**Background**
A builder of assembly lines for solar modules needs a floor-mounted six-axis handling arm. It picks up finished strings of half cells and lays them on the module's glass. Hand laying cracks cells and can't keep pace. The line builder buys by framework contract, 400 arms a year.

**Goals**
- Reach 2,010 mm from the turning axis to the wrist's centre.
- Carry 10 kg, gripper included, centred up to 50 mm beyond the tool face.
- Grip a whole string: twelve half cells, each 166 x 83 mm, at a pitch of 85 mm, under 0.2 kg. Turn it half a turn either way, as polarity alternates.
- Turn at 180°/s or more on the three main axes and 300°/s on the wrist axes. The base swings through at least 300°.
- Return to a position within ±0.1 mm.
- Keep its pose when power is cut, and keep the string when air fails.
- Let a fitter exchange the wrist on site without pulling cables through the arm.

**Constraints**
- At most 350 kg complete, gripper included, for the line's lifting gear.
- IP54, against glass dust.
- Tool face to ISO 9409-1-50-4-M6.
- It stands on the cell's steel frame. A separate cabinet, by others, supplies six servo channels at 400 V, and 24 V. Air comes at 6 bar through an 8 mm tube.
- Price aim: €20,000 without the cabinet.
- The maker is a machine builder with turning, milling, gear cutting, grinding, laser cutting, bending, welding, painting and assembly. Its suppliers offer castings, forgings, extrusions, mouldings, heat treatment and drives.

# The design

**Holding ten kilos two metres out**

The shoulder sets the scale of everything, so I start there. I put J2 200 mm in front of J1, make the upper arm 765 mm long, and set the forearm's axis 160 mm above J3 with 1,033 mm to the wrist's centre. Stretched out, that gives 200 + 765 + √(1,033² + 160²) = 2,010 mm.

My estimated masses, still to be weighed, are 38 kg for the upper arm, 37 for elbow and forearm and 11 for the wrist. At full stretch J2 then holds 9.81 x (38 x 0.38 + 37 x 0.99 + 11 x 1.81 + 10 x 1.98) = 890 N m. A spring or gas balancer would take part of that, but it adds a strut, two bearings and cost. A two-stage cycloidal reducer rated at 980 N m, with a peak of 2,500, does it alone. The margin is only a tenth.

J1 carries no gravity but turns the same inertia. I give it the same 3 kW motor and 121:1 reducer as J2, so the price aim gets one large drive in double quantity. At 206°/s their motors run at 206 x 121 / 6 = 4,150 rpm. J3 holds about 310 N m against 412 rated, with a 1.5 kW motor and 105:1.

The thin margin at J2 decides the materials. Base, swivel base and upper arm are sand-cast ductile iron: cheap, stiff and strong enough to hold stop pins. The upper arm's weight sits only 0.38 m from J2. Beyond the elbow iron doesn't work. The forearm, at about 1.7 dm³, would weigh 12 kg instead of 4.5 and add some 90 N m, which is the whole margin. So elbow housing, forearm, wrist fork and wrist body are A356, aged to T6 before milling because their threads and seats must bear highly preloaded screws. At 400 a year I choose sand patterns over permanent moulds, and over milling from billet. The mass limit keeps the iron hollow, with walls of 10 mm in the upper arm and from 11 in the base's pedestal.

The upper arm could sit in a forked shoulder, but that needs a second bearing and a wider column. I hang it on the right of the shoulder and bring the elbow back to the middle plane. The load then twists the arm, so it is a box, closed between its end windows but for two 48 mm holes. Both reducers seat on one plane, cut in one set-up, which keeps J2 and J3 parallel.

**Getting cables past a motor that stands on the axis**

J1's motor stands upright on its axis, so the harness can't use the centre. A hollow reducer with the motor beside it would free the middle, at the cost of another gear stage. Instead the cables go round: a rotary energy chain, 64 x 38 mm, lies at a radius of 146 mm in a trough that the base forms round its pedestal. Its bend radius is 80 mm, and the inner row still bends at 72.75 mm, six times its 12 mm cables, which must be rated for it. Two rolled sheet covers close the drum. A V-ring in the turning deck runs on the base's unbroken milled ring and keeps dust out.

From a junction on the swivel base, a 36 mm sleeve loops over J2, runs inside the upper arm, and loops over J3. It hangs free for 710 and 600 mm at the two joints.

J1 to J3 have hard stops. One pin behind J1 meets a 36 mm lug through a 34 mm sleeve at 229 mm radius. That takes about 9° on each side, so the stop comes at 171°, just past the controlled ±170°. The pins of J1 and J2 bend in an overrun, and J3's hollow posts crush. They are changed afterwards. Whether their sockets in the castings survive has still to be calculated.

**A wrist that comes off**

J5 and J6 could be driven by nested shafts from the elbow. That makes a lighter wrist, but needs bevel gears and their play at the end of the arm. I put two 60 mm frame motors in the wrist instead. J5's lies across the fork and drives an 80:1 strain wave unit through a 1:1 timing belt. J6's sits on its axis behind a 100:1 unit. J5 sees 10 x 9.81 x 0.175 = 17 N m from the payload against 34 rated.

J4 has a hollow 50:1 strain wave unit, with its motor 60 mm to the side behind a 36:44 spur pair. Four 5 mm leads pass through its middle in a steel tube. The spur teeth are ground, with 0.12 mm of backlash. At the bar's end that is 0.12 / 33 / 50 x 522 = 0.04 mm.

The four leads end in keyed M12 plugs at a bulkhead in the fork's neck. Three loose turns in the forearm's bore let the finished wrist hang 120 mm off while a hand plugs it in. Keys part power from signal only, so J5's and J6's leads need marks, which aren't in the model yet. Eight M6 screws, reached from pockets in the forearm's nose, then hold it.

**Laying twelve half cells**

The gripper is an aluminium extrusion, 30 x 60 mm, whose inner chamber carries the vacuum. Separate hoses to a manifold would do the same with more parts. Eight holders carry two 15 mm cups each. They hold eight of the twelve half cells, chosen so that each free one hangs between two held ones. Sprung stems with 10 mm of stroke soften the touch. A 0.5 mm restrictor limits an open cup to about 1.5 l/min, so sixteen draw 24. The ejector gives its 40 only at no vacuum, so how many may stay open must be read from its curve. When air fails, a non-return valve shuts off the bar's 0.35 litres, but one open cup fills them in about 12 s.

**Building it**

The two large reducers go into the swivel base first. The base, with its chain, comes from below and is screwed to J1's output through the open foot. Cables are laid while the drum is open, then the covers close it. The upper arm, the motors of J1 and J2, the elbow with its reducers, J3's motor and the forearm follow. The wrist is built and belted on a bench. Then grease goes in, each axis is zeroed by a pin gauge across its joint, and the gripper is fitted.

**Check against the brief**

- Reach: met, 2,010 mm.
- Payload: to be tested. J2's 890 of 980 N m rests on estimated masses; if weighing takes up the margin, it needs a larger reducer.
- String: eight half cells are gripped, four hang by their ribbons. The grip is to be tested; if free cells crack, they need cups too.
- Half a turn either way: met only from J6's middle position, as the air hose limits J6 to ±180° with this gripper. From elsewhere one way is open, which still reaches every heading. The fork presses on the hose with J6 near +180° and J5 beyond about 115°, so the controller must bar that corner. Whether one way is enough, the buyer has yet to say; if not, hose and lead need a rotary feedthrough.
- Speeds: to be tested under load. The axes are laid out for 206°/s on the slowest main axis and 356°/s on the slowest wrist axis, which asks J6's motor for 356 x 100 / 6 = 5,930 rpm.
- Base swing: met, 340°.
- Repeatability: to be tested.
- Power cut: every motor has a spring-applied brake. J2's must hold 890 / 121 = 7.4 N m. To be tested.
- Air failure: missed with one cup open, which calls for check valves in the stems. With all sealed, to be tested.
- Wrist exchange: met, as no cable is drawn through the arm. The gripper's hose and signal lead lie outside and are unclipped.
- Mass: met by estimate, 275 + 25 + 5 = 305 of 350 kg with plate and gripper.
- IP54: to be tested.
- Tool face: met: four M6 on a 50 mm circle, 63 mm spigot, 31.5 mm bore, 6 mm pin.
- Cell frame, cabinet and air: met by a weldable base plate, two connectors and an 8 mm union on the base.
- Price: not costed. The shared J1 and J2 drive, the iron sand castings and the unbalanced shoulder serve it.

The weakest spot is J4's bearing. It allows a tilting moment of 580 N m, and I estimate that J3's full peak would put 750 on it. The controller must therefore limit J3 to about 16 rad/s² with a full payload, and to less while J1 or J2 accelerates too. A brake stop or a hit on J3's posts escapes that limit, so its load must be worked out before release. A larger unit would avoid that, but its weight would come out of J2's thin margin.

design.py (build123d, millimetres) builds the pieces and their assembly, and ends with product, the parts list, where each made piece names the folder of its shop programs. Its other words: bodies: what moves as one, the first standing still; joins: how the copies of a body hold; joints: a tree, each at 0 in the pose drawn; couples: gears, screws, belts and cables; cables: drawn only; order: each copy with the way it comes from, and how far; show: about six seconds of the product at work; stands: false if it is held, hung or bolted down; mounted: what a wall, door or bench holds; yearly: how many are made in a year; spec: the ratings, loads, sizes and flows of such a product; drives: what moves each axis; tools: tool points with their payload. Part 1 of 5:

FILE: design.py
"""Six-axis arm of 10 kg and 2010 mm, with the vacuum bar that lays solar cell strings on module glass."""

from collections import namedtuple
from functools import cache
from math import asin, atan2, cos, degrees, hypot, pi, radians, sin, sqrt, tan

from build123d import *


# ---------------------------------------------------------------- axes
# Each link has its own frame: X forward or along it, Y to the robot's left, Z up.
SHOULDER_OUT, SHOULDER_UP, ARM_LENGTH, ELBOW_UP, FOREARM_LENGTH, FLANGE_OUT = 200, 480, 765, 160, 1033, 125
POSE = {"J1": -28, "J2": 48, "J3": 21, "J4": 0, "J5": 21, "J6": -28}
RANGE = {"J1": (-170, 170), "J2": (-100, 155), "J3": (-160, 86), "J4": (-200, 200), "J5": (-135, 135), "J6": (-360, 360)}
SPEED = {"J1": 206, "J2": 206, "J3": 238, "J4": 480, "J5": 412, "J6": 356}

# ---------------------------------------------------------------- shop sizes
DRAFT, STOCK, BLEND, LEAD = 1.5, 3, 3, 0.8  # draft of castings, their machining stock, their inside radii, lead-in of seats
FIT, EASY_FIT, PRESS = 0.02, 0.1, 0.06  # on the diameter: off a spigot, off the forearm flange's, on a pressed shaft
PITCH = {3: 0.5, 4: 0.7, 5: 0.8, 6: 1, 8: 1.25, 10: 1.5, 16: 2}
CLEAR = {3: 3.4, 4: 4.5, 5: 5.5, 6: 6.6, 8: 9, 10: 11, 16: 18}
HEAD = {3: 5.5, 4: 7, 5: 8.5, 6: 10, 8: 13, 10: 16, 16: 24}  # ISO 4762
KEY = {3: 2.5, 4: 3, 5: 4, 6: 5, 8: 6, 10: 8, 16: 14}
POINT, JIG_POINT = 140, 118  # carbide drills, and the twist drills of the jigs
PLUG_M, PLUG_PITCH, PLUG_LENGTH = 10, 1, 8  # grease plugs, DIN 906
TOOLING_D, TOOLING_PCD = 8.5, 36  # holes by which the iron castings are screwed to the mill's plate; tapped and plugged afterwards
GALLERY_D, GALLERY_DEPTH = 56, 7  # grease gallery under each cycloidal reducer's carrier
ZERO_D, ZERO_DEPTH = 4, 6  # a pair of holes across each joint takes a two-pin gauge when the axis stands at zero

# ---------------------------------------------------------------- bought drives
Servo = namedtuple("Servo", "frame flange body cap length pilot pilot_h pcd screw shaft shaft_l key")
LARGE_MOTOR = Servo(130, 12, 212, 108, 260, 110, 5, 145, 8, 22, 55, 6)  # J1, J2
ELBOW_MOTOR = Servo(100, 10, 168, 92, 205, 95, 3, 115, 6, 19, 42, 6)
J4_MOTOR = Servo(80, 8, 128, 0, 152, 70, 3, 90, 5, 19, 40, 6)
J5_MOTOR = Servo(60, 7, 110, 0, 132, 50, 3, 70, 4, 14, 30, 5)
J6_MOTOR = Servo(60, 7, 90, 0, 112, 50, 3, 70, 4, 11, 30, 4)
SOCKET_D, ENCODER_SOCKET_D, SOCKET_H, SOCKET_THREAD = 23, 17, 12, 8  # the three big motors have M23 for power and brake and M17 for the encoder, so that no plug fits the wrong socket
PLUG_RISE, ELBOW_PLUG_RISE, PLUG_REACH = 20, 50, 52
M12_D, M12_NUT, M12_PLUG_L, M12_RISE, M12_REACH, M12_BACK = 12, 15, 40, 18, 28, 18  # plugs and sockets of J4 to J6 and of the ejector
OUTLET_W, OUTLET_H = 16, 6.5  # the leads of the J5 and J6 motors leave along the case

# Two-stage cycloidal reducers: z = 0 is the flange's seat, the output looks up, the motor's face lies "motor" below.
Cycloid = namedtuple("Cycloid", "flange flange_t body back front out carrier pcd count screw out_pcd in_pcd out_screw motor room hub seal pinion thread dowel dowel_l")
LARGE_REDUCER = Cycloid(221, 20, 186, 24, 40, 48, 158, 204, 16, 10, 132, 88, 10, 102, 170, 40, 62, 20, 18, 10, 24)  # J1, J2
ELBOW_REDUCER = Cycloid(159, 16, 133, 20, 32, 40, 112, 146, 16, 6, 92, 0, 8, 80, 122, 30, 47, 16, 16, 6, 16)
CLUSTER = 21  # degrees between the carrier's screws, in three clusters
SEAL_W, SEAL_BELOW = 7, 18  # lip seals on the input gears, below the motor's face
LARGE_RATIO, ELBOW_RATIO = 121, 105

# Hollow strain wave units, sizes 32 and 20: z = 0 is the flange's seat, the output looks up.
Wave = namedtuple("Wave", "flange flange_t pcd screw body depth out low bore shaft out_d out_pcd out_n out_screw in_d in_pcd in_screw")
J4_REDUCER = Wave(147, 11, 132, 5, 115, 32.5, 25, 39.5, 36, 44, 97, 72, 12, 5, 54, 45, 4)
WRIST_REDUCER = Wave(95, 8, 84, 3, 74, 25.5, 19, 31.5, 21, 26, 62, 46, 8, 4, 34, 27.5, 3)
WAVE_PROUD, WAVE_PILOT, WAVE_SCREWS = 3, 2, 12
J4_RATIO, J5_RATIO, J6_RATIO = 50, 80, 100

# ---------------------------------------------------------------- base
PLATE_W, PLATE_T, PLATE_HOLE = 430, 20, 170
FOOT_W, FOOT_T, FOOT_BOLTS, FOOT_SPOT, FOOT_DOWEL, DOWEL_AT = 400, 22, 320, 2, 12, (112, 174)
FOOT_JACKS = 364  # jacking threads in the corners lift the foot off its pins
PIN_COLLAR, PIN_COLLAR_SEAT, PIN_OVERSIZE = (4, 2), (5, 2.2), 0.03  # diamond pins: collar and its seat over the diameter, and high; shank p6
DIAMOND_PLAY = 0.05  # off the head of a diamond dowel, which only clocks what a spigot centres
DRUM_R, DRUM_TOP, DRUM_T, DRUM_GAP = 193, 232, 2, 1
DRUM_END, DRUM_LAP, DRUM_EAR = 140, 3, 132  # degrees from the front: covers' rear end, their lap, the ears' edge
DRUM_SCREW_AT, DRUM_SCREW_Z = 136.5, (55, 125, 195)
PEDESTAL_R, PEDESTAL_WALL, PEDESTAL_BORE, PEDESTAL_DECK, PEDESTAL_RIM, REAR_WALL_R = 110, 11, 80, 25, 202, 181
BOX_HALF, BOX_TOP, BOX_BACK, BOX_LEAN, BOX_WALL = 120, 180, 305, 10, 14
PANEL_W, PANEL_H, PANEL_T, PANEL_SCREWS = 226, 146, 4, (218, 118)
INLET_AT, INLET_CUT, INLET_SCREWS = 29, (112, 35), (130, 32)  # two 24B bulkhead housings
EARTH_AT, AIR_AT, AIR_HOLE = (88, -30), (-88, -30), 14
NAME_W, NAME_H, NAME_T, NAME_AT, NAME_SCREWS = 72, 52, 0.8, (-220, 125), (62, 42)
BOX_PAD_AT, BOX_PAD_H, BOX_THREAD_AT, SPARE_PITCH = (-235, -85), 6, (8, -70), 24  # spare threads on the box's top, and under its nameplate
BOND_AT, BOND_BOSS, DRAIN_AT = (140, 280), 3, 300  # radius and angle of the base's earth point, its boss; angle of J1's drain
# Rotary energy chain of J1. Its ends' angles are from the front of base and swivel base
CHAIN_R, CHAIN_SIZE, CHAIN_ROOM, CHAIN_BEND, CHAIN_FIXED, CHAIN_MOVING, CHAIN_CLAMP, CHAIN_ROWS, CHAIN_PLAY = 146, (64, 38), (56, 30), 80, 142, 153, 12, 14.5, 1.2
CHAIN_END_ARC, CHAIN_END_T, CHAIN_END_SCREWS, HANGER, HANGER_SCREWS, HANGER_SEAT = 10, 2, (36, -12), (50, 40), (22, 9), 250  # steel ends and hanger; screws: apart, and along the chain
CHAIN_SPARE = 5  # degrees of the lower run that still lie flat at the end of J1's range
# From the inside: earth and the power of J1, J3, J4 to J6 and J2; two encoder cables, user line and air. A shelf parts the rows, and no two neighbours are thin enough to cross
TRUNK = [(5, 12, 9, 10, 12), (12, 12, 12, 8)]
# The base is the chain's trough. The lower run lies between pedestal and curb; the upper one slides between the pedestal's rim and the drum's ring,
# and over a shelf wherever the bight doesn't come, so that it spans 285 at most
TROUGH_PLAY, CURB_H, DRUM_RING_Z, DRUM_POST, SHELF_AT, SHELF_T, SHELF_RAMP = 2, 30, 190, 8, (153, 270), 12, 20
# V-ring VL-350, stretched on a seat in the deck; its lip runs greased on the milled top of the drum's ring
V_RING_SEAT, V_RING_GROOVE, V_RING_W, V_RING_BODY, V_RING_FITTED, V_RING_PRESS = 358, 10, 6.5, 6, 8, 0.2
# The stop pins of J1 and J2 stand deep in ductile iron, bear the drive's peak elastically, and take an overrun, of 1100 and 850 J, by bending
J1_STOP_R, J1_STOP_TOP, PIN_D, PIN_SOCKET, PIN_BOSS, PIN_SCREW_Z, PIN_SCREW_L = 229, 198, 30, 50, 72, 187, 20
STOP_D, STOP_H, STOP_SOCKET, STOP_BORE, STOP_FLOOR, STOP_THREAD, SLEEVE_T = 24, 20, 42, 15, -7, 12, 5  # hollow posts of J3, in sockets; sleeves of J1 to J3

# ---------------------------------------------------------------- swivel base
DECK_Z, DECK_RIM, DOME_R, DOME_TOP = 236, 12, 118, 284
RING_R, RING_RIGHT, RING_LEFT = 118, -22, 45
NECK_AT, NECK_R, CHEEK_END = (318, 255), 135, (-100, 306)
CHEEK_LEFT, CHEEK_RIGHT, BAY_HALF, MOTOR_PAD = 85, -81, 72, 138
RIB_AT, RIB_W, RIB_END_TOP, RIB_END_L, RIB_THREADS = (66, 106, 146), 24, 257, 24, 12
J1_LUG_R, J1_LUG_W, J1_LUG_H, J1_LUG_FLARE = 238, 36, 20, 206
RING_PAD_R, CHEEK_PAD_AT, CHEEK_SLOT_AT, CHEEK_SLOT = 84, (-10, 319), (50, 306), (46, 18)
REAR_PAD_R, REAR_PAD_W, REAR_PAD_TOP, REAR_STEP, RISER_HOLE_R, RISER_HOLE = 210, 170, 266, (-29, 255), 148, (54, 40)
POST_AT, POST_SCREWS = (5, 112), 32
LIFT_R, LIFT_AT, LIFT_BOSS, LIFT_TOP, LIFT_PILOT = 170, (48, 126), 30, 256, 6.8  # seats for lifting eyes DIN 580 M10, whose pilot holes first hold the casting on the mill
J2_STOP_R, J2_STOP_AT, J2_PIN_D, J2_PIN_L, J2_NECK_D, J2_NECK_L = 132, -117.5, 38, 60, 28, 16
J2_SCREW_AT, J2_SCREW_R, J2_SCREW_Y = -42, 45, 8  # the pin's set screw, between the front ribs
J1_ZERO_AT, J2_PORTS_AT = RIB_AT[-1], (28, 90)

# ---------------------------------------------------------------- upper arm
ARM_PLAN = [(0, 104), (340, 77), (620, 74), (ARM_LENGTH, 82)]  # x, half height
ARM_DEPTH = [(-125, -104), (130, -190), (340, -190), (625, -174), (865, -104)]  # x, y of the outer face
ARM_INNER, ARM_PARTING, ARM_WALL, ARM_RIM, ARM_FLOOR = -85, -97, 10, -56, -91
ARM_WINDOWS, ARM_HOLES, ARM_HOLE_D = (124, 632), (242, 572), 48
ARM_PADS = ((154, -193), (602, -181))  # x, y of the harness brackets
ARM_OVALS, ARM_SPARE, ARM_SPARE_PITCH = ((205, -193), (551, -183)), (566, 40), 32
J2_LUGS, J2_LUG_R, J2_LUG_W, ARM_MARK, ARM_MARK_X = (35.5, -35.5), 126, 36, (22, 30), 123  # degrees from the arm; the lugs' ends slope to pass the cheek; the block between them
J3_STOP_R, J3_STOP_AT, J3_STOP_BOSS = 100, 28.5, 40
J3_BOSS_H, J3_BOSS_WEB = 41, 22  # inside the arm each post's boss runs into the side wall
ARM_BOND_AT = (82, -36)  # earth point in the shoulder's window

# ---------------------------------------------------------------- elbow
ELBOW_R, ELBOW_RIGHT, ELBOW_LEFT, ELBOW_NECK = 82, -30, 16, 27
J3_LUG, J3_LUG_Y = (35, 71), -64
BARREL_R, BARREL_BACK, GEAR_ROOM_BACK, J4_SEAT = 78, 135, 150, 215
J4_MOTOR_X, LOBE_HALF, LOBE_FRONT = 112, 43, 192
MODULE, PINION_TEETH, WHEEL_TEETH, BACKLASH, GEAR_X, GEAR_W = 1.5, 36, 44, 0.12, 159.5, 19
J4_OFFSET = MODULE * (PINION_TEETH + WHEEL_TEETH) / 2
PINION_HUB, PINION_BACK, PINION_SCREW_Z = 34, 119, 14
TUBE_D, TUBE_SEAT, TUBE_BORE, TUBE_END, TUBE_SEAL = 34, 30, 24, 256, 47
ELBOW_PAD, USER_PAD = (80, -4, 110), (134, 156)  # the harness bracket's pad; x, z of the user plug's clamp
CLAMP_L, CLAMP_W, CLAMP_T, CLAMP_SHIFT, CLAMP_SCREWS, CLAMP_GAP, USER_D, UNION_D, UNION_AT = 90, 20, 16, 14, 44, 0.3, 26, 12, 42
J4_PORT_X, J4_DRAIN_AT = 165, 50  # the drain lies on the right, this many degrees below the level
ZERO_PLATE_X, ZERO_PLATE_Y, ZERO_PLATE_T, ZERO_PLATE_SCREWS, J4_ZERO_X = 196, -76, 3, 18, 238

# ---------------------------------------------------------------- forearm
FOREARM_BACK, FOREARM_FRONT, FOREARM_R, FOREARM_NOSE = 258, 770, 74, 56
FOREARM_ROWS = [(283, FOREARM_R), (335, 60), (405, 48), (712, 44), (738, 48), (754, FOREARM_NOSE)]  # x, radius
FOREARM_BORE = [(250, 41), (400, 41), (712, 37), (780, 31)]
FOREARM_PILOT, FOREARM_PCD, FOREARM_SEAT, FOREARM_SCREWS, FOREARM_RIM = 90, 124, 281, 8, 233
NOSE_PILOT, NOSE_PCD, NOSE_SEAT, SPIGOT = 76, 100, 756, 4
FOREARM_PADS, FOREARM_PAD_TOP, FOREARM_PAD_PITCH, TIE_X = (440, 630), 55, 17, 420
DOWEL_TURN = 22.5  # the dowels at both ends stand between two screws

# ---------------------------------------------------------------- wrist, about its centre
FORK_R, FORK_GAP, FORK_CROTCH, FORK_LEFT, FORK_RIGHT, FORK_BACK = 57, 54, -84, 74, -92, -226
FORK_LEDGE, FORK_LEFT_FLOOR, FORK_WALL, FORK_ROOM_FRONT = -72, 68, 9, -124
SCOOP_AT, SCOOP_R, SCOOP_WEB = -62, 53.5, 9
COVER_DEPTH, COVER_WALL, COVER_RIM, COVER_BEVEL, COVER_SEAT, COVER_SCREW_R = 24, 4, 12, 30, 3, 52.5
COVER_SCREW_X = (-186, -98, -80, 0)
FORK_PAD_X, FORK_PAD_W, FORK_PAD_TOP, FORK_LID_W, FORK_LID_T, FORK_LID_SCREWS, FORK_WINDOW = -176, 46, 58, 42, 2, 32, 30
CROTCH_BLOCK, FORK_CLIP_AT = (30, -79), (-112, 44)  # the block's width and front; the hose clip's screw
NECK_BORE, BULKHEAD_SEAT, BULKHEAD_T, BULKHEAD_PCD, BULKHEAD_PITCH = 56, 10, 2, 66, 24  # the wrist's leads part here
BODY_HALF, BODY_HIGH, BODY_BACK, BODY_FRONT, BODY_ROOM, COLLAR_R = 52, 46, -40, 55, (76, 72), 51
CAP_DEPTH, CAP_SCREWS, CAP_SEAT = 28, (86, 76), 10
J5_OUTPUT, J6_MOTOR_X, TOOL_T = -50, 50, 12
HOUSING_X, HOUSING_PILOT, HOUSING_PCD, HOUSING_SEAT, J6_ZERO_X = 60, 82, 90, 85, 76
BEARING_D, BEARING_OD, BEARING_W, TRUNNION_PILOT, TRUNNION_BORE = 60, 78, 10, 32, 24  # 6812-2RS
SPOOL_H, SPOOL_WALL, SPOOL_GAP_AT, LOOP_CLIP_AT = 21, 3, 138, (-84, -18)  # the J6 leads wind on the trunnion from a rolling loop in the left bay
BELT_PITCH, BELT_TEETH, BELT_W, BELT_Y, PULLEY_TEETH = 5, 95, 9, -102, 30  # HTD 5M
BELT_LAND, BELT_BACK, GROOVE_W, GROOVE_DEPTH, PULLEY_FACE, PULLEY_FLANGE = 0.57, 1.17, 3.4, 2.2, 12, 52
BELT_SPAN = (BELT_TEETH - PULLEY_TEETH) * BELT_PITCH / 2
PULLEY_R = PULLEY_TEETH * BELT_PITCH / (2 * pi)
SLIDE_L, SLIDE_H, SLIDE_T, SLIDE_SCREWS, SLIDE_TRAVEL = 76, 92, 5, (24, 79), 5  # J5 motor plate
BLOCK_X, BLOCK_SIZE, BLOCK_SCREWS = -108, (10, 36, 10), 22  # tension block
SPANNER_ROOM = (28, 26, 5)  # pocket under its bolt and lock nut
TOOL_D, TOOL_PILOT, TOOL_PCD, TOOL_PIN = 63, 31.5, 50, 6  # ISO 9409-1-50-4-M6

# ---------------------------------------------------------------- battery box, brackets
BATTERY_W, BATTERY_H, BATTERY_T, BATTERY_BACK, BATTERY_LID_T, BATTERY_HOLE, BATTERY_HOLE_D = 130, 131, 3, -18, 1.5, (-40, 16), 10
LID_STRIP, LID_GAP = (6, 3), 2  # the lid's edges squeeze a foam strip by a third
BOARD_W, BOARD_H, BOARD_T, BOARD_SCREWS, BOARD_Z, BOARD_GAP, LID_POST = 110, 96, 1.6, (100, 86), 70, 8, 35
CELL_D, CELL_L, CELL_PITCH, CELLS, CELL_Y, HOLDER_PINS, BOARD_PLUG = 14.3, 50.3, 17, 6, 8, 54, (36, -38)
BRACKET_W, BRACKET_L, BRACKET_T, BRACKET_TONGUE, BRACKET_BEND, BRACKET_SCREWS = 56, 50, 4, 50, 25, (30, 40)
BRACKET_REACH, CLIP_AT, CLIP_T, CLIP_REACH, REAR_CLIP_TURN = 58, (36, 20), 1.2, 26, 20
HARNESS_D, HOSE_D, SIGNAL_D, HOSE_REACH = 36, 8, 4, 14  # the harness's eleven lines fill 53% of its sleeve's 32 bore
BUNDLE_D = HOSE_D + SIGNAL_D  # hose and signal lead share their clips
WRIST_LEAD_D, WRIST_LEADS = 5, 7  # the four leads of J5 and J6, and their pitch in the cable tube
LOOP_R, LOOP_TURNS, WRIST_OFF = 26, 3, 120  # their service loop in the forearm, and how far the wrist stands off to be plugged

# ---------------------------------------------------------------- vacuum bar: X along it, z = 0 at the tool flange
ADAPTER_L, ADAPTER_W, ADAPTER_T, ADAPTER_SCREWS = 400, 72, 12, (-180, -135, 135, 180)
BAR_PIN_X, BAR_PIN_D, BAR_PIN_L, TOOL_CLIP_AT = (-100, 80), 8, 28, (31, -26)  # two pins locate the bar, and only one way round
BAR_L, BAR_W, BAR_H, BAR_SLOT, BAR_LIP, BAR_CORE, END_T = 1020, 30, 60, 8.2, 2.2, 6.8, 12
GASKET_T, GASKET_POCKET, GASKET_DEPTH = 1.5, (27, 22), 1.2  # the cap seats on the bar and squeezes it by a fifth
HOLDER_PITCH, HOLDER_AT, HOLDER_L, HOLDER_W, HOLDER_T = 85, (0.5, 2.5, 3.5, 5.5), 130, 22, 4  # each pair of cups on the middle of a half cell, 83 wide
CUP_SPAN, CUP_D, CUP_DROP, STEM_UP = 92, 15, 113, 22
EJECTOR_AT, FITTING_SHIFT, FITTING_H, FITTING_REACH = 415, (24, 56), 12, 18.5
BREAKOUT, BREAKOUT_R, BREAKOUT_SCREWS = (64, 54, 44), 151, [(-16, 34), (16, 34)]


# ================================================================ shapes that many pieces use
def polar(r, angle):
    return r * cos(radians(angle)), r * sin(radians(angle))


def ring(pcd, count, start=0):
    return [polar(pcd / 2, start + 360 * k / count) for k in range(count)]


def grid(dx, dy, x=0, y=0):
    return [(x + i * dx / 2, y + j * dy / 2) for i, j in ((1, 1), (-1, 1), (-1, -1), (1, -1))]


def corners(*points):
    """The rounds of a polygon that runs counter-clockwise through corners (x, y, radius)."""
    rounds = []
    for before, (x, y, r), after in zip(points[-1:] + points[:-1], points, points[1:] + points[:1]):
        a, b = (Vector(p[0] - x, p[1] - y).normalized() for p in (before, after))
        centre = Vector(x, y) + (a + b) * (r / abs(b.cross(a).Z))
        rounds.append((centre.X, centre.Y, r if b.cross(a).Z > 0 else -r))
    return rounds


def oblong(dx, dy, r, x=0, y=0):
    return [(u, v, r) for u, v in grid(dx - 2 * r, dy - 2 * r, x, y)]


def disc(d, x=0, y=0):
    return [(x, y, d / 2)]


def outline(rounds, grow=0):
    """The wire that a belt would take counter-clockwise over rounds (x, y, radius; negative is hollow)."""
    rounds = [(Vector(x, y), r + grow) for x, y, r in rounds]
    if len(rounds) == 1:
        return Wire.make_circle(rounds[0][1], Plane(rounds[0][0]))
    ways = [atan2((d := b - a).Y, d.X) + asin((ra - rb) / d.length) for (a, ra), (b, rb) in zip(rounds, rounds[1:] + rounds[:1])]
    edges = []
    for k, (centre, r) in enumerate(rounds):
        on = lambda way, centre=centre, r=r: centre + Vector(sin(way), -cos(way)) * r
        turn = (ways[k] - ways[k - 1]) % (2 * pi) - (2 * pi if r < 0 else 0)
        if r:
            edges.append(Edge.make_three_point_arc(on(ways[k - 1]), on(ways[k - 1] + turn / 2), on(ways[k])))
        edges.append(Edge.make_line(on(ways[k]), on(ways[k], *rounds[(k + 1) % len(rounds)])))
    return Wire(edges)


def prism(plane, rounds, height, draft=0, edge=0, grow=0):
    """An outline raised from a plane (or sunk), leaning in by the draft, its far edge rounded."""
    far = plane.offset(height)
    if draft:
        solid = Solid.make_loft([plane * outline(rounds, grow), far * outline(rounds, grow - abs(height) * tan(radians(draft)))], ruled=True)
    else:
        solid = Solid.extrude(plane * Face(outline(rounds, grow)), plane.z_dir * height)
    return solid.fillet(edge, [e for e in solid.edges() if abs(far.to_local_coords(e @ 0.5).Z) < 1e-4]) if edge else solid


def drafted(plane, rounds, height):
    """An outline that leans in on both sides of a parting."""
    return prism(plane, rounds, height, 1.2).fuse(prism(plane, rounds, -height, 1.2))


def revolved(profile, plane=Plane.XY, arc=360):
    """A profile of (radius, height) turned about the plane's normal."""
    section = Face(Wire.make_polygon([(r, 0, z) for r, z in profile]))
    return plane.location * Solid.revolve(section, arc, Axis.Z)


def sleeve(outer, inner, z0, z1, plane=Plane.XY):
    return revolved([(inner / 2, z0), (outer / 2, z0), (outer / 2, z1), (inner / 2, z1)], plane)


def sector(r0, r1, z0, z1, start, end):
    """A piece of a ring round Z, between two angles."""
    return revolved([(r0, z0), (r1, z0), (r1, z1), (r0, z1)], moved(Plane.XY, turn=start), end - start)


def facing(way, x=0, y=0, z=0):
    """A plane through a point that looks along a link's axis."""
    normal = {"+X": (1, 0, 0), "-X": (-1, 0, 0), "+Y": (0, 1, 0), "-Y": (0, -1, 0), "+Z": (0, 0, 1), "-Z": (0, 0, -1)}[way]
    return Plane((x, y, z), x_dir=(0, 1, 0) if "X" in way else (1, 0, 0), z_dir=normal)


def radial(angle, r, z):
    """A plane that looks away from an upright axis."""
    return Plane((*polar(r, angle), z), x_dir=(0, 0, 1), z_dir=(*polar(1, angle), 0))


def moved(plane, x=0, y=0, z=0, turn=0):
    return Plane(plane.location * Pos(x, y, z) * Rot(0, 0, turn))


# ================================================================ machined features; each plane looks out of the metal
def cut_at(plane, spots, tool):
    add([plane.location * Pos(*spot) * tool for spot in spots], mode=Mode.SUBTRACT)


def point(d, depth, angle=POINT):
    return [(d / 2, -depth), (0, -depth - d / 2 / tan(radians(angle / 2)))]


def faced(plane, rounds, stock=2 * STOCK, island=0):
    """All that stands over the plane within the outline, but for a round spigot."""
    tool = prism(plane, rounds, stock)
    add(tool - prism(plane, disc(island), stock) if island else tool, mode=Mode.SUBTRACT)


def bored(plane, d, depth, lead=LEAD):
    """A round seat, H7 where it has a lead-in."""
    cut_at(plane, [(0, 0)], revolved([(0, 0), (d / 2 + lead, 0), *([(d / 2, -lead)] if lead else []), (d / 2, -depth), (0, -depth)]))


def grooved(plane, outer, inner, depth):
    """A round groove, between two diameters."""
    add(sleeve(outer, inner, -depth, 0, plane), mode=Mode.SUBTRACT)


def drilled(plane, spots, d, depth):
    cut_at(plane, spots, revolved([(0, 1), (d / 2, 1), *point(d, depth)]))


def sunk(plane, spots, d, above):
    """Flat seats for screw heads, on the plane."""
    cut_at(plane, spots, revolved([(0, above), (d / 2, above), (d / 2, 0), (0, 0)]))


def reamed(plane, spots, d, depth):
    cut_at(plane, spots, revolved([(0, 1), (d / 2, 1), (d / 2, -depth), (d / 2 - 0.1, -depth), *point(d - 0.2, depth + 1)]))


def pin_hole(plane, spots, d, depth):
    """Drilled in a jig, and reamed to its floor."""
    cut_at(plane, spots, revolved([(0, 1), (d / 2, 1), (d / 2, -depth), *point(d - 0.2, depth, JIG_POINT)]))


def tapped(plane, spots, m, depth, pitch=None, drill=None, angle=POINT):
    pitch = pitch or PITCH[m]
    core = round(m - pitch + 0.01, 1)
    cut_at(plane, spots, revolved([(0, 1), (m / 2, 1), (m / 2, -depth), (core / 2, -depth), *point(core, drill or depth + 2 * pitch, angle)]))


def grease_port(plane, depth, spots=((0, 0),)):
    tapped(plane, spots, PLUG_M, PLUG_LENGTH + 6, PLUG_PITCH, depth, JIG_POINT)


def zero_hole(plane):
    pin_hole(plane, [(0, 0)], ZERO_D, ZERO_DEPTH)


def spare_pad(plane, height):
    """An oval pad for two spare threads, with its top on the plane."""
    return prism(plane.offset(-height - 1), [(x, y, 10) for x, y in ring(SPARE_PITCH, 2)], height + 1, 10)


def stop_socket(plane):
    """The socket takes the post's load; the screw only keeps it in."""
    bored(plane, STOP_D, STOP_SOCKET, 0.5)
    tapped(plane.offset(-STOP_SOCKET), [(0, 0)], 6, STOP_THREAD)


def keyway(shaft, key, z0, z1):
    """DIN 6885, toward +X."""
    return prism(Plane.XY.offset(z0), oblong(keyway_top(shaft, key), key + FIT, 0, keyway_top(shaft, key) / 2), z1 - z0)


def keyway_top(shaft, key):
    return shaft / 2 + key / 2 - 0.2


def carrier_spots(unit):
    spots = [polar(unit.out_pcd / 2, 120 * k + CLUSTER * i) for k in range(3) for i in (-1, 0, 1)]
    return spots + (ring(unit.in_pcd, 3) if unit.in_pcd else [])


def crank_spots(unit):
    return ring(0.58 * unit.carrier, 3, 60)


def carrier_dowel(unit):
    return [(-round(0.43 * unit.carrier), 0)]


def gallery(face, unit):
    """The cast recess that joins the carrier's middle and its three cranks to the grease outlets."""
    lobe = round(0.07 * unit.carrier)
    return [prism(face.offset(STOCK), shape, -GALLERY_DEPTH - STOCK, 10) for shape in (disc(GALLERY_D), *[[(x / 2, y / 2, lobe), (x, y, lobe)] for x, y in crank_spots(unit)])]


def case_spots(unit):
    return ring(unit.pcd, unit.count, 180 / unit.count)


def motor_spots(motor):
    return ring(motor.pcd, 4, 45)


def grease_room(seat, unit):
    """The cored hollow between a cycloidal reducer and its motor."""
    r, neck, floor = unit.room / 2, unit.hub / 2 + 3, -unit.back - 15
    return revolved([(0, 2 * STOCK), (unit.body / 2 - STOCK, 2 * STOCK), (unit.body / 2 - STOCK, -unit.back + 1), (r, -unit.back - 1), (r, floor + 2), (r - 5, floor - 2),
                     (neck + 5, SEAL_BELOW + 12 - unit.motor), (neck, SEAL_BELOW + 8 - unit.motor), (neck, -unit.motor - 2 * STOCK), (0, -unit.motor - 2 * STOCK)], seat)


def motor_face(seat, unit):
    return Plane(seat.offset(-unit.motor).origin, x_dir=seat.x_dir, z_dir=-seat.z_dir)


def cycloid_housing(seat, unit, motor, reach, margin=3):
    """Seats of a cycloidal reducer, its motor and the lip seal between them."""
    faced(seat, disc(unit.flange + margin), reach)
    bored(seat, unit.body, unit.back + 2, 1)
    tapped(seat, case_spots(unit), unit.screw, unit.thread)
    face = motor_face(seat, unit)
    bored(face, motor.pilot, motor.pilot_h + 2)
    bored(face.offset(-motor.pilot_h - 2), unit.seal, SEAL_BELOW + SEAL_W - motor.pilot_h - 2)
    tapped(face, motor_spots(motor), motor.screw, 2 * motor.screw)


# ================================================================ base
J1_SEAT = facing("-Z", z=DECK_Z)
PEDESTAL_TOP = DECK_Z - LARGE_REDUCER.out
FOOT_SPOTS, DOWEL_SPOTS = grid(FOOT_BOLTS, FOOT_BOLTS), [DOWEL_AT, (-DOWEL_AT[0], -DOWEL_AT[1])]
PANEL = Plane((-BOX_BACK + (BOX_TOP - FOOT_T) / 2 * tan(radians(BOX_LEAN)), 0, (BOX_TOP + FOOT_T) / 2), x_dir=(0, -1, 0), z_dir=(-cos(radians(BOX_LEAN)), 0, sin(radians(BOX_LEAN))))
PANEL_SPOTS = grid(*PANEL_SCREWS) + [(-PANEL_SCREWS[0] / 2, 0), (PANEL_SCREWS[0] / 2, 0)]
NAME_FACE = Plane((NAME_AT[0], BOX_HALF - (NAME_AT[1] - FOOT_T) * tan(radians(DRAFT)), NAME_AT[1]), x_dir=(-1, 0, 0), z_dir=(0, cos(radians(DRAFT)), sin(radians(DRAFT))))
LEFT_DRUM_R, RIGHT_DRUM_R = DRUM_R - 2 * DRUM_T, DRUM_R - DRUM_T  # inside; the right cover laps over the left
DRUM_ROWS = [(0, LEFT_DRUM_R), (DRUM_SCREW_AT, LEFT_DRUM_R), (-DRUM_SCREW_AT, RIGHT_DRUM_R)]
DRUM_SPOTS, TOOLING_SPOTS = [(z, 0) for z in DRUM_SCREW_Z], ring(TOOLING_PCD, 4, 45)
PEDESTAL_UNDER, J1_PIN = facing("-Z", z=PEDESTAL_TOP - PEDESTAL_DECK - 1), facing("+Z", -J1_STOP_R, 0, J1_STOP_TOP)
J1_DRAIN, PIN_SCREW = radial(DRAIN_AT, PEDESTAL_R + 1.5, PEDESTAL_TOP - GALLERY_DEPTH - 2), facing("-X", -J1_STOP_R - PIN_BOSS / 2, 0, PIN_SCREW_Z)
BASE_BOND, BOX_PAD = moved(facing("+Z", *polar(*BOND_AT), FOOT_T + BOND_BOSS), turn=185), facing("+Z", *BOX_PAD_AT, BOX_TOP + BOX_PAD_H)
CHAIN_LOW = FOOT_T + CHAIN_SIZE[1] / 2
CHAIN_HIGH = CHAIN_LOW + 2 * CHAIN_BEND
CHAIN_FOOT, CHAIN_HEAD = (moved(moved(Plane.XY, turn=angle), CHAIN_R, z=z) for angle, z in ((CHAIN_FIXED, FOOT_T), (CHAIN_MOVING, CHAIN_HIGH + CHAIN_SIZE[1] / 2)))
CHAIN_SCREWS, HANGER_SPOTS = ([(side * apart / 2, along) for side in (1, -1)] for apart, along in (CHAIN_END_SCREWS, HANGER_SCREWS))
TROUGH = [2 * CHAIN_R + side * (CHAIN_SIZE[0] + 2 * TROUGH_PLAY) for side in (1, -1)]
SEAL_TRACK, SHELF_TOP = facing("+Z", z=DECK_Z + V_RING_BODY - V_RING_FITTED), CHAIN_HIGH - CHAIN_SIZE[1] / 2 - TROUGH_PLAY


def make_base_plate():
    with BuildPart() as plate:
        with BuildSketch():
            RectangleRounded(PLATE_W, PLATE_W, 10)
            Circle(PLATE_HOLE / 2, mode=Mode.SUBTRACT)
        extrude(amount=PLATE_T)
        tapped(facing("+Z", z=PLATE_T), FOOT_SPOTS, 16, PLATE_T + 5)
        reamed(facing("+Z", z=PLATE_T), DOWEL_SPOTS, FOOT_DOWEL, PLATE_T + 2)
    return plate.part


def drum_frame():
    """The drum's cast curb, ring, rear wall and front post; the edges of its two windows lead the chain in"""
    top, ends = SEAL_TRACK.origin.Z + STOCK, [DRUM_END + 0.5, 360 - DRUM_END - 0.5, 360 - DRUM_POST, 360 + DRUM_END + 0.5]
    with BuildPart() as frame:
        for start, end, outer in zip(ends, ends[1:], (DRUM_R, RIGHT_DRUM_R, LEFT_DRUM_R)):
            add(sector(REAR_WALL_R, outer, FOOT_T, top, start, end))
        add(sleeve(2 * REAR_WALL_R + 2, TROUGH[0] - 2 * STOCK, DRUM_RING_Z, top))
        for start, end in ((DRUM_POST, DRUM_EAR), (SHELF_AT[1] + 5, 360 - DRUM_POST)):
            plan = [(REAR_WALL_R - 3, start - 4), (REAR_WALL_R + 3, start), (3 * DRUM_R, start), (3 * DRUM_R, end), (REAR_WALL_R + 3, end), (REAR_WALL_R - 3, end + 4)]
            add(prism(Plane.XY.offset(FOOT_T + CURB_H), [(*polar(*at), 0) for at in plan], DRUM_RING_Z - FOOT_T - CURB_H), mode=Mode.SUBTRACT)
    return frame.part


def chain_shelf():
    """Its first edge is a ramp"""
    ramp = Plane((0, 0, SHELF_TOP - SHELF_T / 2), z_dir=(*polar(sin(radians(SHELF_RAMP)), SHELF_AT[0] - 90), cos(radians(SHELF_RAMP))))
    return sector(PEDESTAL_R - 1, REAR_WALL_R + 1, SHELF_TOP - SHELF_T, SHELF_TOP + STOCK, *SHELF_AT).split(ramp, Keep.BOTTOM)


@cache
def base_casting():
    parting, rise, floor, deck = Plane.XY.offset(FOOT_T), BOX_TOP - FOOT_T, PEDESTAL_TOP + 4 + STOCK, PEDESTAL_UNDER.origin.Z
    rim, bore = TROUGH[1] / 2 + STOCK, PEDESTAL_R - PEDESTAL_WALL
    back, front = BOX_BACK + STOCK, 128
    boss = [(-J1_STOP_R, 0, PIN_BOSS / 2), (-REAR_WALL_R - 4, -PIN_BOSS / 2 + 2, 2), (-REAR_WALL_R - 4, PIN_BOSS / 2 - 2, 2)]
    with BuildPart() as box:
        for z, x, half in ((FOOT_T, back, BOX_HALF), (BOX_TOP, back - rise * tan(radians(BOX_LEAN)), BOX_HALF - rise * tan(radians(DRAFT)))):
            with BuildSketch(Plane.XY.offset(z)), Locations((-(x + front) / 2, 0)):
                Rectangle(x - front, 2 * half)
        loft(ruled=True)
        fillet(box.edges().filter_by(Axis.X).group_by(Axis.Z)[-1], 8)
        add(prism(parting, disc(2 * REAR_WALL_R + 12), rise), mode=Mode.SUBTRACT)
    with BuildPart() as base:
        add(prism(parting, oblong(FOOT_W, FOOT_W, 18), -FOOT_T - STOCK, DRAFT))
        add(revolved([(0, FOOT_T), (PEDESTAL_R, FOOT_T), (PEDESTAL_R, SHELF_TOP + 1), (rim, SHELF_TOP + 6), (rim, PEDESTAL_RIM), (0, PEDESTAL_RIM)]))
        add([box.part, drum_frame()])
        fillet(base.edges().filter_by(GeomType.CIRCLE).filter_by(lambda e: abs(e.arc_center.Z - FOOT_T) < 0.01 and round(e.radius) in (PEDESTAL_R, REAR_WALL_R)), BLEND)
        add([chain_shelf(), spare_pad(BOX_PAD, BOX_PAD_H), prism(BASE_BOND.offset(-BOND_BOSS), disc(20), BOND_BOSS + STOCK, 5)])
        add(prism(facing("+Z", z=BOX_TOP - 1), boss, J1_STOP_TOP + STOCK - BOX_TOP + 1, DRAFT))
        fillet(base.edges(Select.NEW), BLEND)
        add(revolved([(0, -STOCK), (bore, -STOCK), (bore - 4, deck - 15), (PEDESTAL_BORE, deck), (0, deck)]), mode=Mode.SUBTRACT)
        add(prism(facing("+Z", z=PEDESTAL_RIM), disc(LARGE_REDUCER.body), floor - PEDESTAL_RIM, 10), mode=Mode.SUBTRACT)
        add(prism(facing("+Z", z=floor), disc(LARGE_REDUCER.carrier - 8), -4, 10), mode=Mode.SUBTRACT)
        add(gallery(facing("+Z", z=PEDESTAL_TOP), LARGE_REDUCER), mode=Mode.SUBTRACT)
        add(prism(facing("-X", -front, 0, PANEL.origin.Z), oblong(2 * (BOX_HALF - BOX_WALL - 3), rise - 2 * BOX_WALL, 12), back), mode=Mode.SUBTRACT)
        add(prism(facing("+Z", z=BOX_TOP - 1), boss, J1_STOP_TOP - PIN_SOCKET - 10 - BOX_TOP + 1, DRAFT))
    return base.part


@cache
def make_base():
    under, top = facing("-Z"), facing("+Z", z=PEDESTAL_TOP + 4)
    with BuildPart() as base:
        add(base_casting())
        drilled(facing("+Z", z=PEDESTAL_TOP - GALLERY_DEPTH), TOOLING_SPOTS, TOOLING_D, PEDESTAL_DECK)
        faced(under, oblong(FOOT_W + 20, FOOT_W + 20, 10))
        sunk(facing("-Z", z=PEDESTAL_TOP - PEDESTAL_DECK + 1), carrier_spots(LARGE_REDUCER), 18, 4)
        sunk(moved(under, DOWEL_SPOTS[1][0], -DOWEL_SPOTS[1][1], -PIN_COLLAR_SEAT[1]), [(0, 0)], FOOT_DOWEL + PIN_COLLAR_SEAT[0], PIN_COLLAR_SEAT[1])
        faced(SEAL_TRACK, disc(2 * DRUM_R + 12))
        grooved(SEAL_TRACK, *TROUGH, SEAL_TRACK.origin.Z - SHELF_TOP)
        bored(facing("+Z", z=PEDESTAL_RIM), LARGE_REDUCER.body + 6, PEDESTAL_RIM - top.origin.Z, 0)
        bored(top, LARGE_REDUCER.carrier, 4)
        drilled(top.offset(-4), carrier_spots(LARGE_REDUCER), CLEAR[10], PEDESTAL_DECK + 2)
        sunk(facing("+Z", z=FOOT_T - FOOT_SPOT), FOOT_SPOTS, 32, 4)
        drilled(facing("+Z", z=FOOT_T), FOOT_SPOTS, CLEAR[16], FOOT_T + 1)
        reamed(facing("+Z", z=FOOT_T), DOWEL_SPOTS, FOOT_DOWEL, FOOT_T + 1)
        reamed(top.offset(-4), carrier_dowel(LARGE_REDUCER), LARGE_REDUCER.dowel, LARGE_REDUCER.dowel_l / 2)
        grease_port(PEDESTAL_UNDER, PEDESTAL_DECK - GALLERY_DEPTH + 2, TOOLING_SPOTS)
        grease_port(J1_DRAIN, PEDESTAL_R - 47)
        tapped(facing("+Z", z=FOOT_T), grid(FOOT_JACKS, FOOT_JACKS), 10, FOOT_T + 4)
        zero_hole(radial(J1_ZERO_AT, DRUM_R, DRUM_TOP - 8))
        faced(J1_PIN, oblong(PIN_BOSS + 6, PIN_BOSS + 12, 10.5, -7))
        bored(J1_PIN, PIN_D, PIN_SOCKET)
        tapped(PIN_SCREW, [(0, 0)], 6, (PIN_BOSS - PIN_D) / 2 + 2)
        sunk(BASE_BOND, [(0, 0)], 22, STOCK + 1)
        tapped(BASE_BOND, [(0, 0)], 8, 15.5)
        tapped(CHAIN_FOOT, CHAIN_SCREWS, 6, 12)
        faced(PANEL, oblong(2 * BOX_HALF + 20, BOX_TOP, 10))
        tapped(PANEL, PANEL_SPOTS, 5, 11)
        tapped(NAME_FACE, grid(*NAME_SCREWS), 3, 7)
        tapped(NAME_FACE, [BOX_THREAD_AT], 8, 8)
        tapped(BOX_PAD, ring(SPARE_PITCH, 2), 6, 10)
        for angle, r in DRUM_ROWS:
            tapped(radial(angle, r, 0), DRUM_SPOTS, 5, 13)
    return base.part


def drum_cover(inner, start, end, rows):
    with BuildPart() as cover:
        add(revolved([(inner, FOOT_T + DRUM_GAP), (inner + DRUM_T, FOOT_T + DRUM_GAP), (inner + DRUM_T, DRUM_TOP), (inner, DRUM_TOP)], moved(Plane.XY, turn=start), end - start))
        for angle in rows:
            with Locations(radial(angle, inner, 0)), Locations(*DRUM_SPOTS):
                Cylinder(CLEAR[5] / 2, 4 * DRUM_T, mode=Mode.SUBTRACT)
    return cover.part


def make_left_drum_cover():
    return drum_cover(LEFT_DRUM_R, -DRUM_LAP, DRUM_END, (0, DRUM_SCREW_AT))


def make_right_drum_cover():
    return drum_cover(RIGHT_DRUM_R, -DRUM_END, DRUM_LAP, (0, -DRUM_SCREW_AT))


# ================================================================ swivel base
J2_SEAT = facing("-Y", SHOULDER_OUT, RING_RIGHT, SHOULDER_UP)
J1_MOTOR_FACE, J2_MOTOR_FACE = motor_face(J1_SEAT, LARGE_REDUCER), motor_face(J2_SEAT, LARGE_REDUCER)
J2_STOP = moved(J2_SEAT, *polar(J2_STOP_R, J2_STOP_AT))
J2_PIN_SCREW = Plane(J2_STOP.location * radial(J2_SCREW_AT, J2_SCREW_R, RING_RIGHT - J2_SCREW_Y).location)
HANGER_T, HANGER_FACE, CHEEK_PAD = DECK_Z - CHAIN_HEAD.origin.Z, CHAIN_HEAD.offset(HANGER_SEAT - CHAIN_HEAD.origin.Z), facing("-Y", CHEEK_PAD_AT[0], CHEEK_RIGHT - 3, CHEEK_PAD_AT[1])
RIB_ENDS = [moved(moved(Plane.XY, turn=side * angle), DRUM_R - 2 - RIB_END_L / 2, z=RIB_END_TOP) for side in (1, -1) for angle in RIB_AT]
POST_TOP = moved(J1_MOTOR_FACE, *POST_AT)
POST_SPOTS = [(-POST_SCREWS / 2, 0), (POST_SCREWS / 2, 0)]
REAR_PAD, RISER = moved(facing("+Z", -158, -56, REAR_STEP[1]), turn=-90), facing("+Z", -BREAKOUT_R, 0, REAR_PAD_TOP)
LIFT_PAIRS = [[polar(LIFT_R, side * LIFT_AT[0]), polar(LIFT_R, -side * LIFT_AT[1])] for side in (1, -1)]
LIFT_SPOTS = LIFT_PAIRS[0] + LIFT_PAIRS[1]
SWIVEL_PORTS = [(Plane((*polar(DOME_R - 0.5, a), DECK_Z + 33), z_dir=(*polar(1, a), 0)), 38) for a in (126, -86)]
SWIVEL_PORTS += [(Plane(J2_SEAT.location * radial(a, RING_R, -33).location), 38) for a in J2_PORTS_AT]

@cache
def swivel_casting():
    deck, top = Plane.XY.offset(DECK_Z), J1_MOTOR_FACE.origin.Z
    side = [(CHEEK_END[0], DECK_Z + 4, 0), (NECK_AT[0] - NECK_R, DECK_Z + 4, 0), (*NECK_AT, -NECK_R), (SHOULDER_OUT, SHOULDER_UP, RING_R), (CHEEK_END[0] + 20, CHEEK_END[1] - 8, 20)]
    plan = corners((340, RING_RIGHT, 0), (340, RING_LEFT, 0), (102, RING_LEFT, 40), (62, CHEEK_LEFT, 30), (-120, CHEEK_LEFT, 0), (-120, CHEEK_RIGHT, 0), (58, CHEEK_RIGHT, 30), (117, RING_RIGHT, 40))
    bay = oblong(130 + BAY_HALF, 2 * BAY_HALF, 28, (BAY_HALF - 130) / 2)
    pad = corners((-112, -60, 8), (-112, 45, 8), (-REAR_PAD_R + 6, 45, 8), (-REAR_PAD_R + 1, -20, 60), (-REAR_PAD_R + 21, -REAR_PAD_W / 2, 8), (-140, -REAR_PAD_W / 2, 8))
    lug = [(DRUM_R - 24, J1_LUG_W / 2 + 36, 5), (J1_LUG_FLARE, J1_LUG_W / 2, 35), (J1_LUG_R, J1_LUG_W / 2, 5)]
    with BuildPart() as column:
        add(prism(facing("-Y", y=100), side, 200))
        add(prism(deck, plan, 400), mode=Mode.INTERSECT)
        fillet([e for e in column.edges() if abs((e @ 0.5).Y - RING_LEFT) < 1e-4 and (e @ 0.5).X > 150 and (e @ 0.5).Z > DECK_Z + 5], 6)
        add(prism(facing("+Z", z=top + STOCK), bay, 260), mode=Mode.SUBTRACT)
        add(prism(facing("+X", 124, 8, 301), oblong(36, 74, 16), 150), mode=Mode.SUBTRACT)  # between the two front ribs
        add(prism(J2_STOP.offset(-8), [*disc(PIN_BOSS), (*polar(J2_SCREW_R - 10, J2_SCREW_AT), 10)], 6 - PIN_SOCKET))
        add(prism(facing("+Y", CHEEK_SLOT_AT[0], CHEEK_LEFT + 1, CHEEK_SLOT_AT[1]), oblong(*CHEEK_SLOT, 8), -20, 5), mode=Mode.SUBTRACT)
        add(prism(facing("-Y", y=RING_LEFT + 1), corners((112, 270, 8), (166, 270, 8), (178, 326, 60), (200, 358, 4), (112, 384, 8)), 9, 20), mode=Mode.SUBTRACT)
    with BuildPart() as swivel:
        add(revolved([(0, -STOCK), (DOME_R - 7, -STOCK), (DOME_R - 6, 0), (DRUM_R, 0), (DRUM_R - 0.4, DECK_RIM - 2), (DRUM_R - 2.4, DECK_RIM), (DOME_R + 8, DECK_RIM + 5), (DOME_R + 2, DECK_RIM + 7),
                      (DOME_R, DECK_RIM + 13), (DOME_R - 1, DOME_TOP - DECK_Z - 5), (DOME_R - 6, DOME_TOP - DECK_Z), (60, DOME_TOP - DECK_Z + 26), (0, DOME_TOP - DECK_Z + 26)], deck))
        add(column.part)
        for angle in (*RIB_AT, *(-a for a in RIB_AT)):
            rib = prism(moved(deck, turn=angle), oblong(DRUM_R - 104, RIB_W, 4, (DRUM_R + 100) / 2), 50, 2)
            slope = Plane((*polar(DRUM_R - 2 - RIB_END_L, angle), RIB_END_TOP), z_dir=(*polar(0.3, angle), 1))
            add(rib - rib.split(slope).split(Plane.XY.offset(RIB_END_TOP)))
        add(prism(deck, corners(*[(x, -y, r) for x, y, r in lug], *lug[::-1]), J1_LUG_H, DRAFT, 2))
        add(prism(deck, pad, REAR_STEP[1] + STOCK - DECK_Z, DRAFT))
        add(prism(deck, pad, REAR_PAD_TOP + STOCK - DECK_Z, DRAFT).split(facing("+Y", y=REAR_STEP[0])))
        add([prism(deck, disc(LIFT_BOSS + 2, *at), LIFT_TOP + STOCK - DECK_Z, 3) for at in LIFT_SPOTS])
        add(prism(facing("+Z", *POST_AT, DECK_Z + 8), oblong(POST_SCREWS + 22, 34, 8), top + STOCK - DECK_Z - 8, DRAFT))
        add(prism(J2_SEAT.offset(-1), disc(LARGE_REDUCER.flange), STOCK + 1))
        add([prism(J2_STOP.offset(-1), disc(J2_PIN_D + 8), STOCK + 1), spare_pad(CHEEK_PAD, 3)])
        add(prism(facing("+Y", SHOULDER_OUT, RING_LEFT, SHOULDER_UP), disc(196), 5, 20))
        fillet(swivel.edges(Select.NEW), BLEND)
        add(prism(facing("+Y", SHOULDER_OUT, RING_LEFT, SHOULDER_UP), oblong(MOTOR_PAD, MOTOR_PAD, 16), J2_MOTOR_FACE.origin.Y + STOCK - RING_LEFT, 3))
        fillet(swivel.edges(Select.NEW), BLEND)
        add([prism(moved(facing("+Y", SHOULDER_OUT, RING_LEFT + 4, SHOULDER_UP), turn=turn), oblong(14, length, 3, RING_PAD_R), 4, 10) for turn, length in ((0, 50), (-90, 30))])
        add(prism(deck, oblong(*RISER_HOLE, 8, -RISER_HOLE_R), REAR_PAD_TOP + STOCK - DECK_Z, DRAFT), mode=Mode.SUBTRACT)
        add([grease_room(J1_SEAT, LARGE_REDUCER), grease_room(J2_SEAT, LARGE_REDUCER)], mode=Mode.SUBTRACT)
    return swivel.part


@cache
def make_swivel_base():
    with BuildPart() as swivel:
        add(swivel_casting())
        drilled(J1_SEAT, LIFT_SPOTS, LIFT_PILOT, LIFT_TOP + 2 * STOCK - DECK_Z)
        for pair in LIFT_PAIRS:
            sunk(facing("+Z", z=LIFT_TOP), pair, LIFT_BOSS + 2, STOCK + 1)
        tapped(J1_SEAT, LIFT_SPOTS, 10, LIFT_TOP + STOCK - DECK_Z)
        faced(J1_MOTOR_FACE, oblong(120 + BAY_HALF - 2.5, 2 * BAY_HALF - 5, 25.5, (BAY_HALF - 2.5 - 120) / 2))
        faced(POST_TOP, oblong(POST_SCREWS + 36, 46, 10))
        tapped(POST_TOP, POST_SPOTS, 6, 13)
        faced(facing("+Z", z=REAR_PAD_TOP), oblong(102, 100, 10, -170, 7))
        faced(facing("+Z", z=REAR_STEP[1]), oblong(96, 100, 10, -174, REAR_STEP[0] + 2 - 50), 5 * STOCK)
        tapped(REAR_PAD, grid(*BRACKET_SCREWS), 5, 7.5)
        tapped(RISER, BREAKOUT_SCREWS, 5, 10)
        sunk(HANGER_FACE, HANGER_SPOTS, 12, 4)
        drilled(HANGER_FACE, HANGER_SPOTS, CLEAR[6], HANGER_SEAT - DECK_Z + 1)
        grooved(J1_SEAT, V_RING_SEAT + 2 * V_RING_GROOVE, V_RING_SEAT, V_RING_BODY)
        cycloid_housing(J1_SEAT, LARGE_REDUCER, LARGE_MOTOR, 2 * STOCK)
        faced(J2_MOTOR_FACE, oblong(MOTOR_PAD + 10, MOTOR_PAD + 10, 10))
        cycloid_housing(J2_SEAT, LARGE_REDUCER, LARGE_MOTOR, LARGE_REDUCER.front + 2 * STOCK)
        faced(J2_STOP, disc(J2_PIN_D + 12), 4 * STOCK)
        bored(J2_STOP, J2_PIN_D, PIN_SOCKET)
        tapped(J2_PIN_SCREW, [(0, 0)], 6, J2_SCREW_R - J2_PIN_D / 2 + 2)
        tapped(CHEEK_PAD, ring(SPARE_PITCH, 2), 6, 10)
        for end in RIB_ENDS:
            tapped(end, ring(RIB_THREADS, 2, 90), 5, 8)
        zero_hole(radial(J1_ZERO_AT, DRUM_R - 2.6, RIB_END_TOP - 4.5))
        zero_hole(facing("+X", SHOULDER_OUT + RING_R, RING_RIGHT + 12, SHOULDER_UP))
        for plane, depth in SWIVEL_PORTS:
            grease_port(plane, depth)
    return swivel.part


# ================================================================ upper arm
ARM_FACE = RING_RIGHT - LARGE_REDUCER.out  # both carriers seat on this plane
ARM_HUBS = [(facing("+Y", 0, ARM_FACE), LARGE_REDUCER), (facing("+Y", ARM_LENGTH, ARM_FACE), ELBOW_REDUCER)]
ARM_BRACKETS = [moved(facing("-Y", *ARM_PADS[0]), turn=180), facing("-Y", *ARM_PADS[1])]
J3_STOPS = [moved(ARM_HUBS[1][0], *polar(J3_STOP_R, 180 + side * J3_STOP_AT), turn=180 + side * J3_STOP_AT) for side in (1, -1)]
ARM_OUTLETS, ARM_BOND = [facing("-Y", x, ARM_FLOOR - 1) for x in (0, ARM_LENGTH)], moved(facing("-Y", ARM_BOND_AT[0], ARM_FLOOR - 1 - BOND_BOSS, ARM_BOND_AT[1]), turn=75)
WAIST_R = 600
ARM_OUTLINE = [(0, 0, ARM_PLAN[0][1]), *[(x, -half - WAIST_R, -WAIST_R) for x, half in ARM_PLAN[1:3]], (ARM_LENGTH, 0, ARM_PLAN[3][1]), *[(x, half + WAIST_R, -WAIST_R) for x, half in ARM_PLAN[2:0:-1]]]


def arm_beam(inset, edge):
    """The beam outside its parting, or the room in it."""
    start = ARM_INNER - ARM_WALL if inset else ARM_PARTING
    back = corners((ARM_DEPTH[0][0], 0, 0), (*ARM_DEPTH[0], 0), *[(x, y, 300) for x, y in ARM_DEPTH[1:-1]], (*ARM_DEPTH[-1], 0), (ARM_DEPTH[-1][0], 0, 0))
    with BuildPart() as beam:
        add(prism(facing("-Y", y=start), ARM_OUTLINE, 110, DRAFT, grow=-inset))
        add(prism(facing("+Z", y=inset, z=-150), back, 300), mode=Mode.INTERSECT)
        fillet([e for e in beam.edges() if max((e @ 0).Y, (e @ 1).Y) < start - 1e-3 and abs((e @ 0.5).Z) > 1], edge)
    return beam.part


ARM_WINDOW_OUTLINES = [[(0, 0, ARM_PLAN[0][1] - 15), (ARM_WINDOWS[0] - 30, -40, 30), (ARM_WINDOWS[0] - 30, 40, 30)],
                       [(ARM_LENGTH, 0, ARM_PLAN[3][1] - 15), (ARM_WINDOWS[1] + 28, 24, 28), (ARM_WINDOWS[1] + 28, -24, 28)]]


@cache
def upper_arm_casting():
    inner = facing("+Y", y=ARM_INNER - 4)
    boss = [*disc(J3_STOP_BOSS), (J3_STOP_BOSS / 2 - 2, J3_BOSS_WEB, 2), (2 - J3_STOP_BOSS / 2, J3_BOSS_WEB, 2)]
    with BuildPart() as arm:
        add(arm_beam(0, 11))
        add(prism(facing("-Y", y=ARM_PARTING), ARM_OUTLINE, ARM_PARTING - ARM_INNER, DRAFT, 5))
        for (face, unit), (x, half) in zip(ARM_HUBS, ARM_PLAN[::3]):
            add(prism(moved(inner, x, z=-4), disc(2 * half - 2), ARM_RIM + STOCK - ARM_INNER + 8, DRAFT))
            fillet(arm.edges(Select.NEW), BLEND)
            add(prism(face.offset(ARM_RIM + STOCK - ARM_FACE), disc(unit.carrier - 6), ARM_FACE - ARM_RIM, 5), mode=Mode.SUBTRACT)
            add(gallery(face, unit), mode=Mode.SUBTRACT)
        for angle in J2_LUGS:
            root, height = moved(facing("+Y", y=ARM_PARTING), turn=angle), ARM_FACE - ARM_PARTING
            add(prism(root, oblong(44, J2_LUG_W, 4, J2_LUG_R - 8), height, DRAFT, 2).split(Plane(root.location * Pos(J2_LUG_R, 0, height) * Rot(0, 45, 0)), Keep.BOTTOM))
        add(prism(inner, oblong(*ARM_MARK, 3, ARM_MARK_X), 11, 3, 2))
        for stop in J3_STOPS:
            add(prism(stop.offset(ARM_PARTING - ARM_FACE), [(-10, 0, J3_STOP_BOSS / 2), (0, 0, J3_STOP_BOSS / 2)], ARM_FACE + STOCK - ARM_PARTING, 3))
        add(prism(moved(inner, ARM_SPARE[0], -ARM_SPARE[1]), [(-ARM_SPARE_PITCH / 2, 0, 9), (ARM_SPARE_PITCH / 2, 0, 9)], 6, 10))
        for pad in ARM_BRACKETS:
            add(prism(pad.offset(-14), oblong(BRACKET_L + 4, BRACKET_W + 4, 6), 14 + STOCK / 2, 3))
            fillet(arm.edges(Select.NEW), BLEND)
        for x, y in ARM_OVALS:
            add(prism(facing("-Y", x, y + 9), [(0, -17, 11), (0, 17, 11)], 9, 10))
            fillet(arm.edges(Select.NEW), BLEND)
        add([arm_beam(ARM_WALL, 3), *[prism(facing("-Y", y=ARM_FLOOR - 1), shape, 130) for shape in ARM_WINDOW_OUTLINES]], mode=Mode.SUBTRACT)
        for stop, turn in zip(J3_STOPS, (0, 180)):
            add(prism(moved(facing("-Y", stop.origin.X, ARM_FLOOR, stop.origin.Z), turn=turn), boss, J3_BOSS_H, DRAFT))
        add(prism(ARM_BOND.offset(-BOND_BOSS), disc(20), BOND_BOSS + STOCK, 5))
        for x in ARM_HOLES:
            add(prism(facing("+Y", x, ARM_INNER - ARM_WALL - 2), disc(ARM_HOLE_D - 1), ARM_WALL + 8, -3), mode=Mode.SUBTRACT)
    return arm.part


@cache
def make_upper_arm():
    with BuildPart() as arm:
        add(upper_arm_casting())
        for (face, unit), (x, half) in zip(ARM_HUBS, ARM_PLAN[::3]):
            rim = face.offset(ARM_RIM - ARM_FACE)
            drilled(face.offset(-GALLERY_DEPTH), TOOLING_SPOTS, TOOLING_D, ARM_FACE - ARM_FLOOR)
            faced(rim, disc(2 * half + 6))
            bored(rim, unit.body + 2, ARM_RIM - ARM_FACE - 5, 0)
            bored(face.offset(5), unit.carrier, 5)
            drilled(face, carrier_spots(unit), CLEAR[unit.out_screw], ARM_FACE - ARM_FLOOR + 2)
            sunk(facing("-Y", x, ARM_FLOOR + 1), carrier_spots(unit), HEAD[unit.out_screw] + 2, 5)
            pin_hole(face, carrier_dowel(unit), unit.dowel, unit.dowel_l / 2 + 1)
        for outlet in ARM_OUTLETS:
            grease_port(outlet, ARM_FACE - ARM_FLOOR - GALLERY_DEPTH + 3, TOOLING_SPOTS)
        for stop in J3_STOPS:
            faced(stop, disc(J3_STOP_BOSS - 2))
            stop_socket(stop)
        zero_hole(facing("-Z", 0, ARM_FACE, 1.6 - ARM_PLAN[0][1]))
        zero_hole(facing("+Z", ARM_LENGTH, ARM_FACE, ARM_PLAN[3][1] - 1.6))
        sunk(ARM_BOND, [(0, 0)], 22, STOCK + 1)
        tapped(ARM_BOND, [(0, 0)], 8, 15.5)
        tapped(facing("+Y", ARM_SPARE[0], ARM_INNER + 2, ARM_SPARE[1]), [(-ARM_SPARE_PITCH / 2, 0), (ARM_SPARE_PITCH / 2, 0)], 6, 7)
        for pad in ARM_BRACKETS:
            faced(pad, oblong(BRACKET_L + 14, BRACKET_W + 14, 10))
            tapped(pad, grid(*BRACKET_SCREWS), 5, 8.5)
        for x, y in ARM_OVALS:
            tapped(facing("-Y", x, y), [(0, -17), (0, 0), (0, 17)], 6, 7)
    return arm.part


# ================================================================ elbow housing
J3_SEAT, J4_FACE = facing("-Y", y=ELBOW_RIGHT), facing("+X", J4_SEAT, 0, ELBOW_UP)
J3_MOTOR_FACE, J4_MOTOR_FACE = motor_face(J3_SEAT, ELBOW_REDUCER), facing("-X", J4_MOTOR_X, J4_OFFSET, ELBOW_UP)
ELBOW_BRACKET = moved(facing("+Z", *ELBOW_PAD), turn=-90)
USER_FACE = facing("+Y", USER_PAD[0], J4_OFFSET + LOBE_HALF, USER_PAD[1])
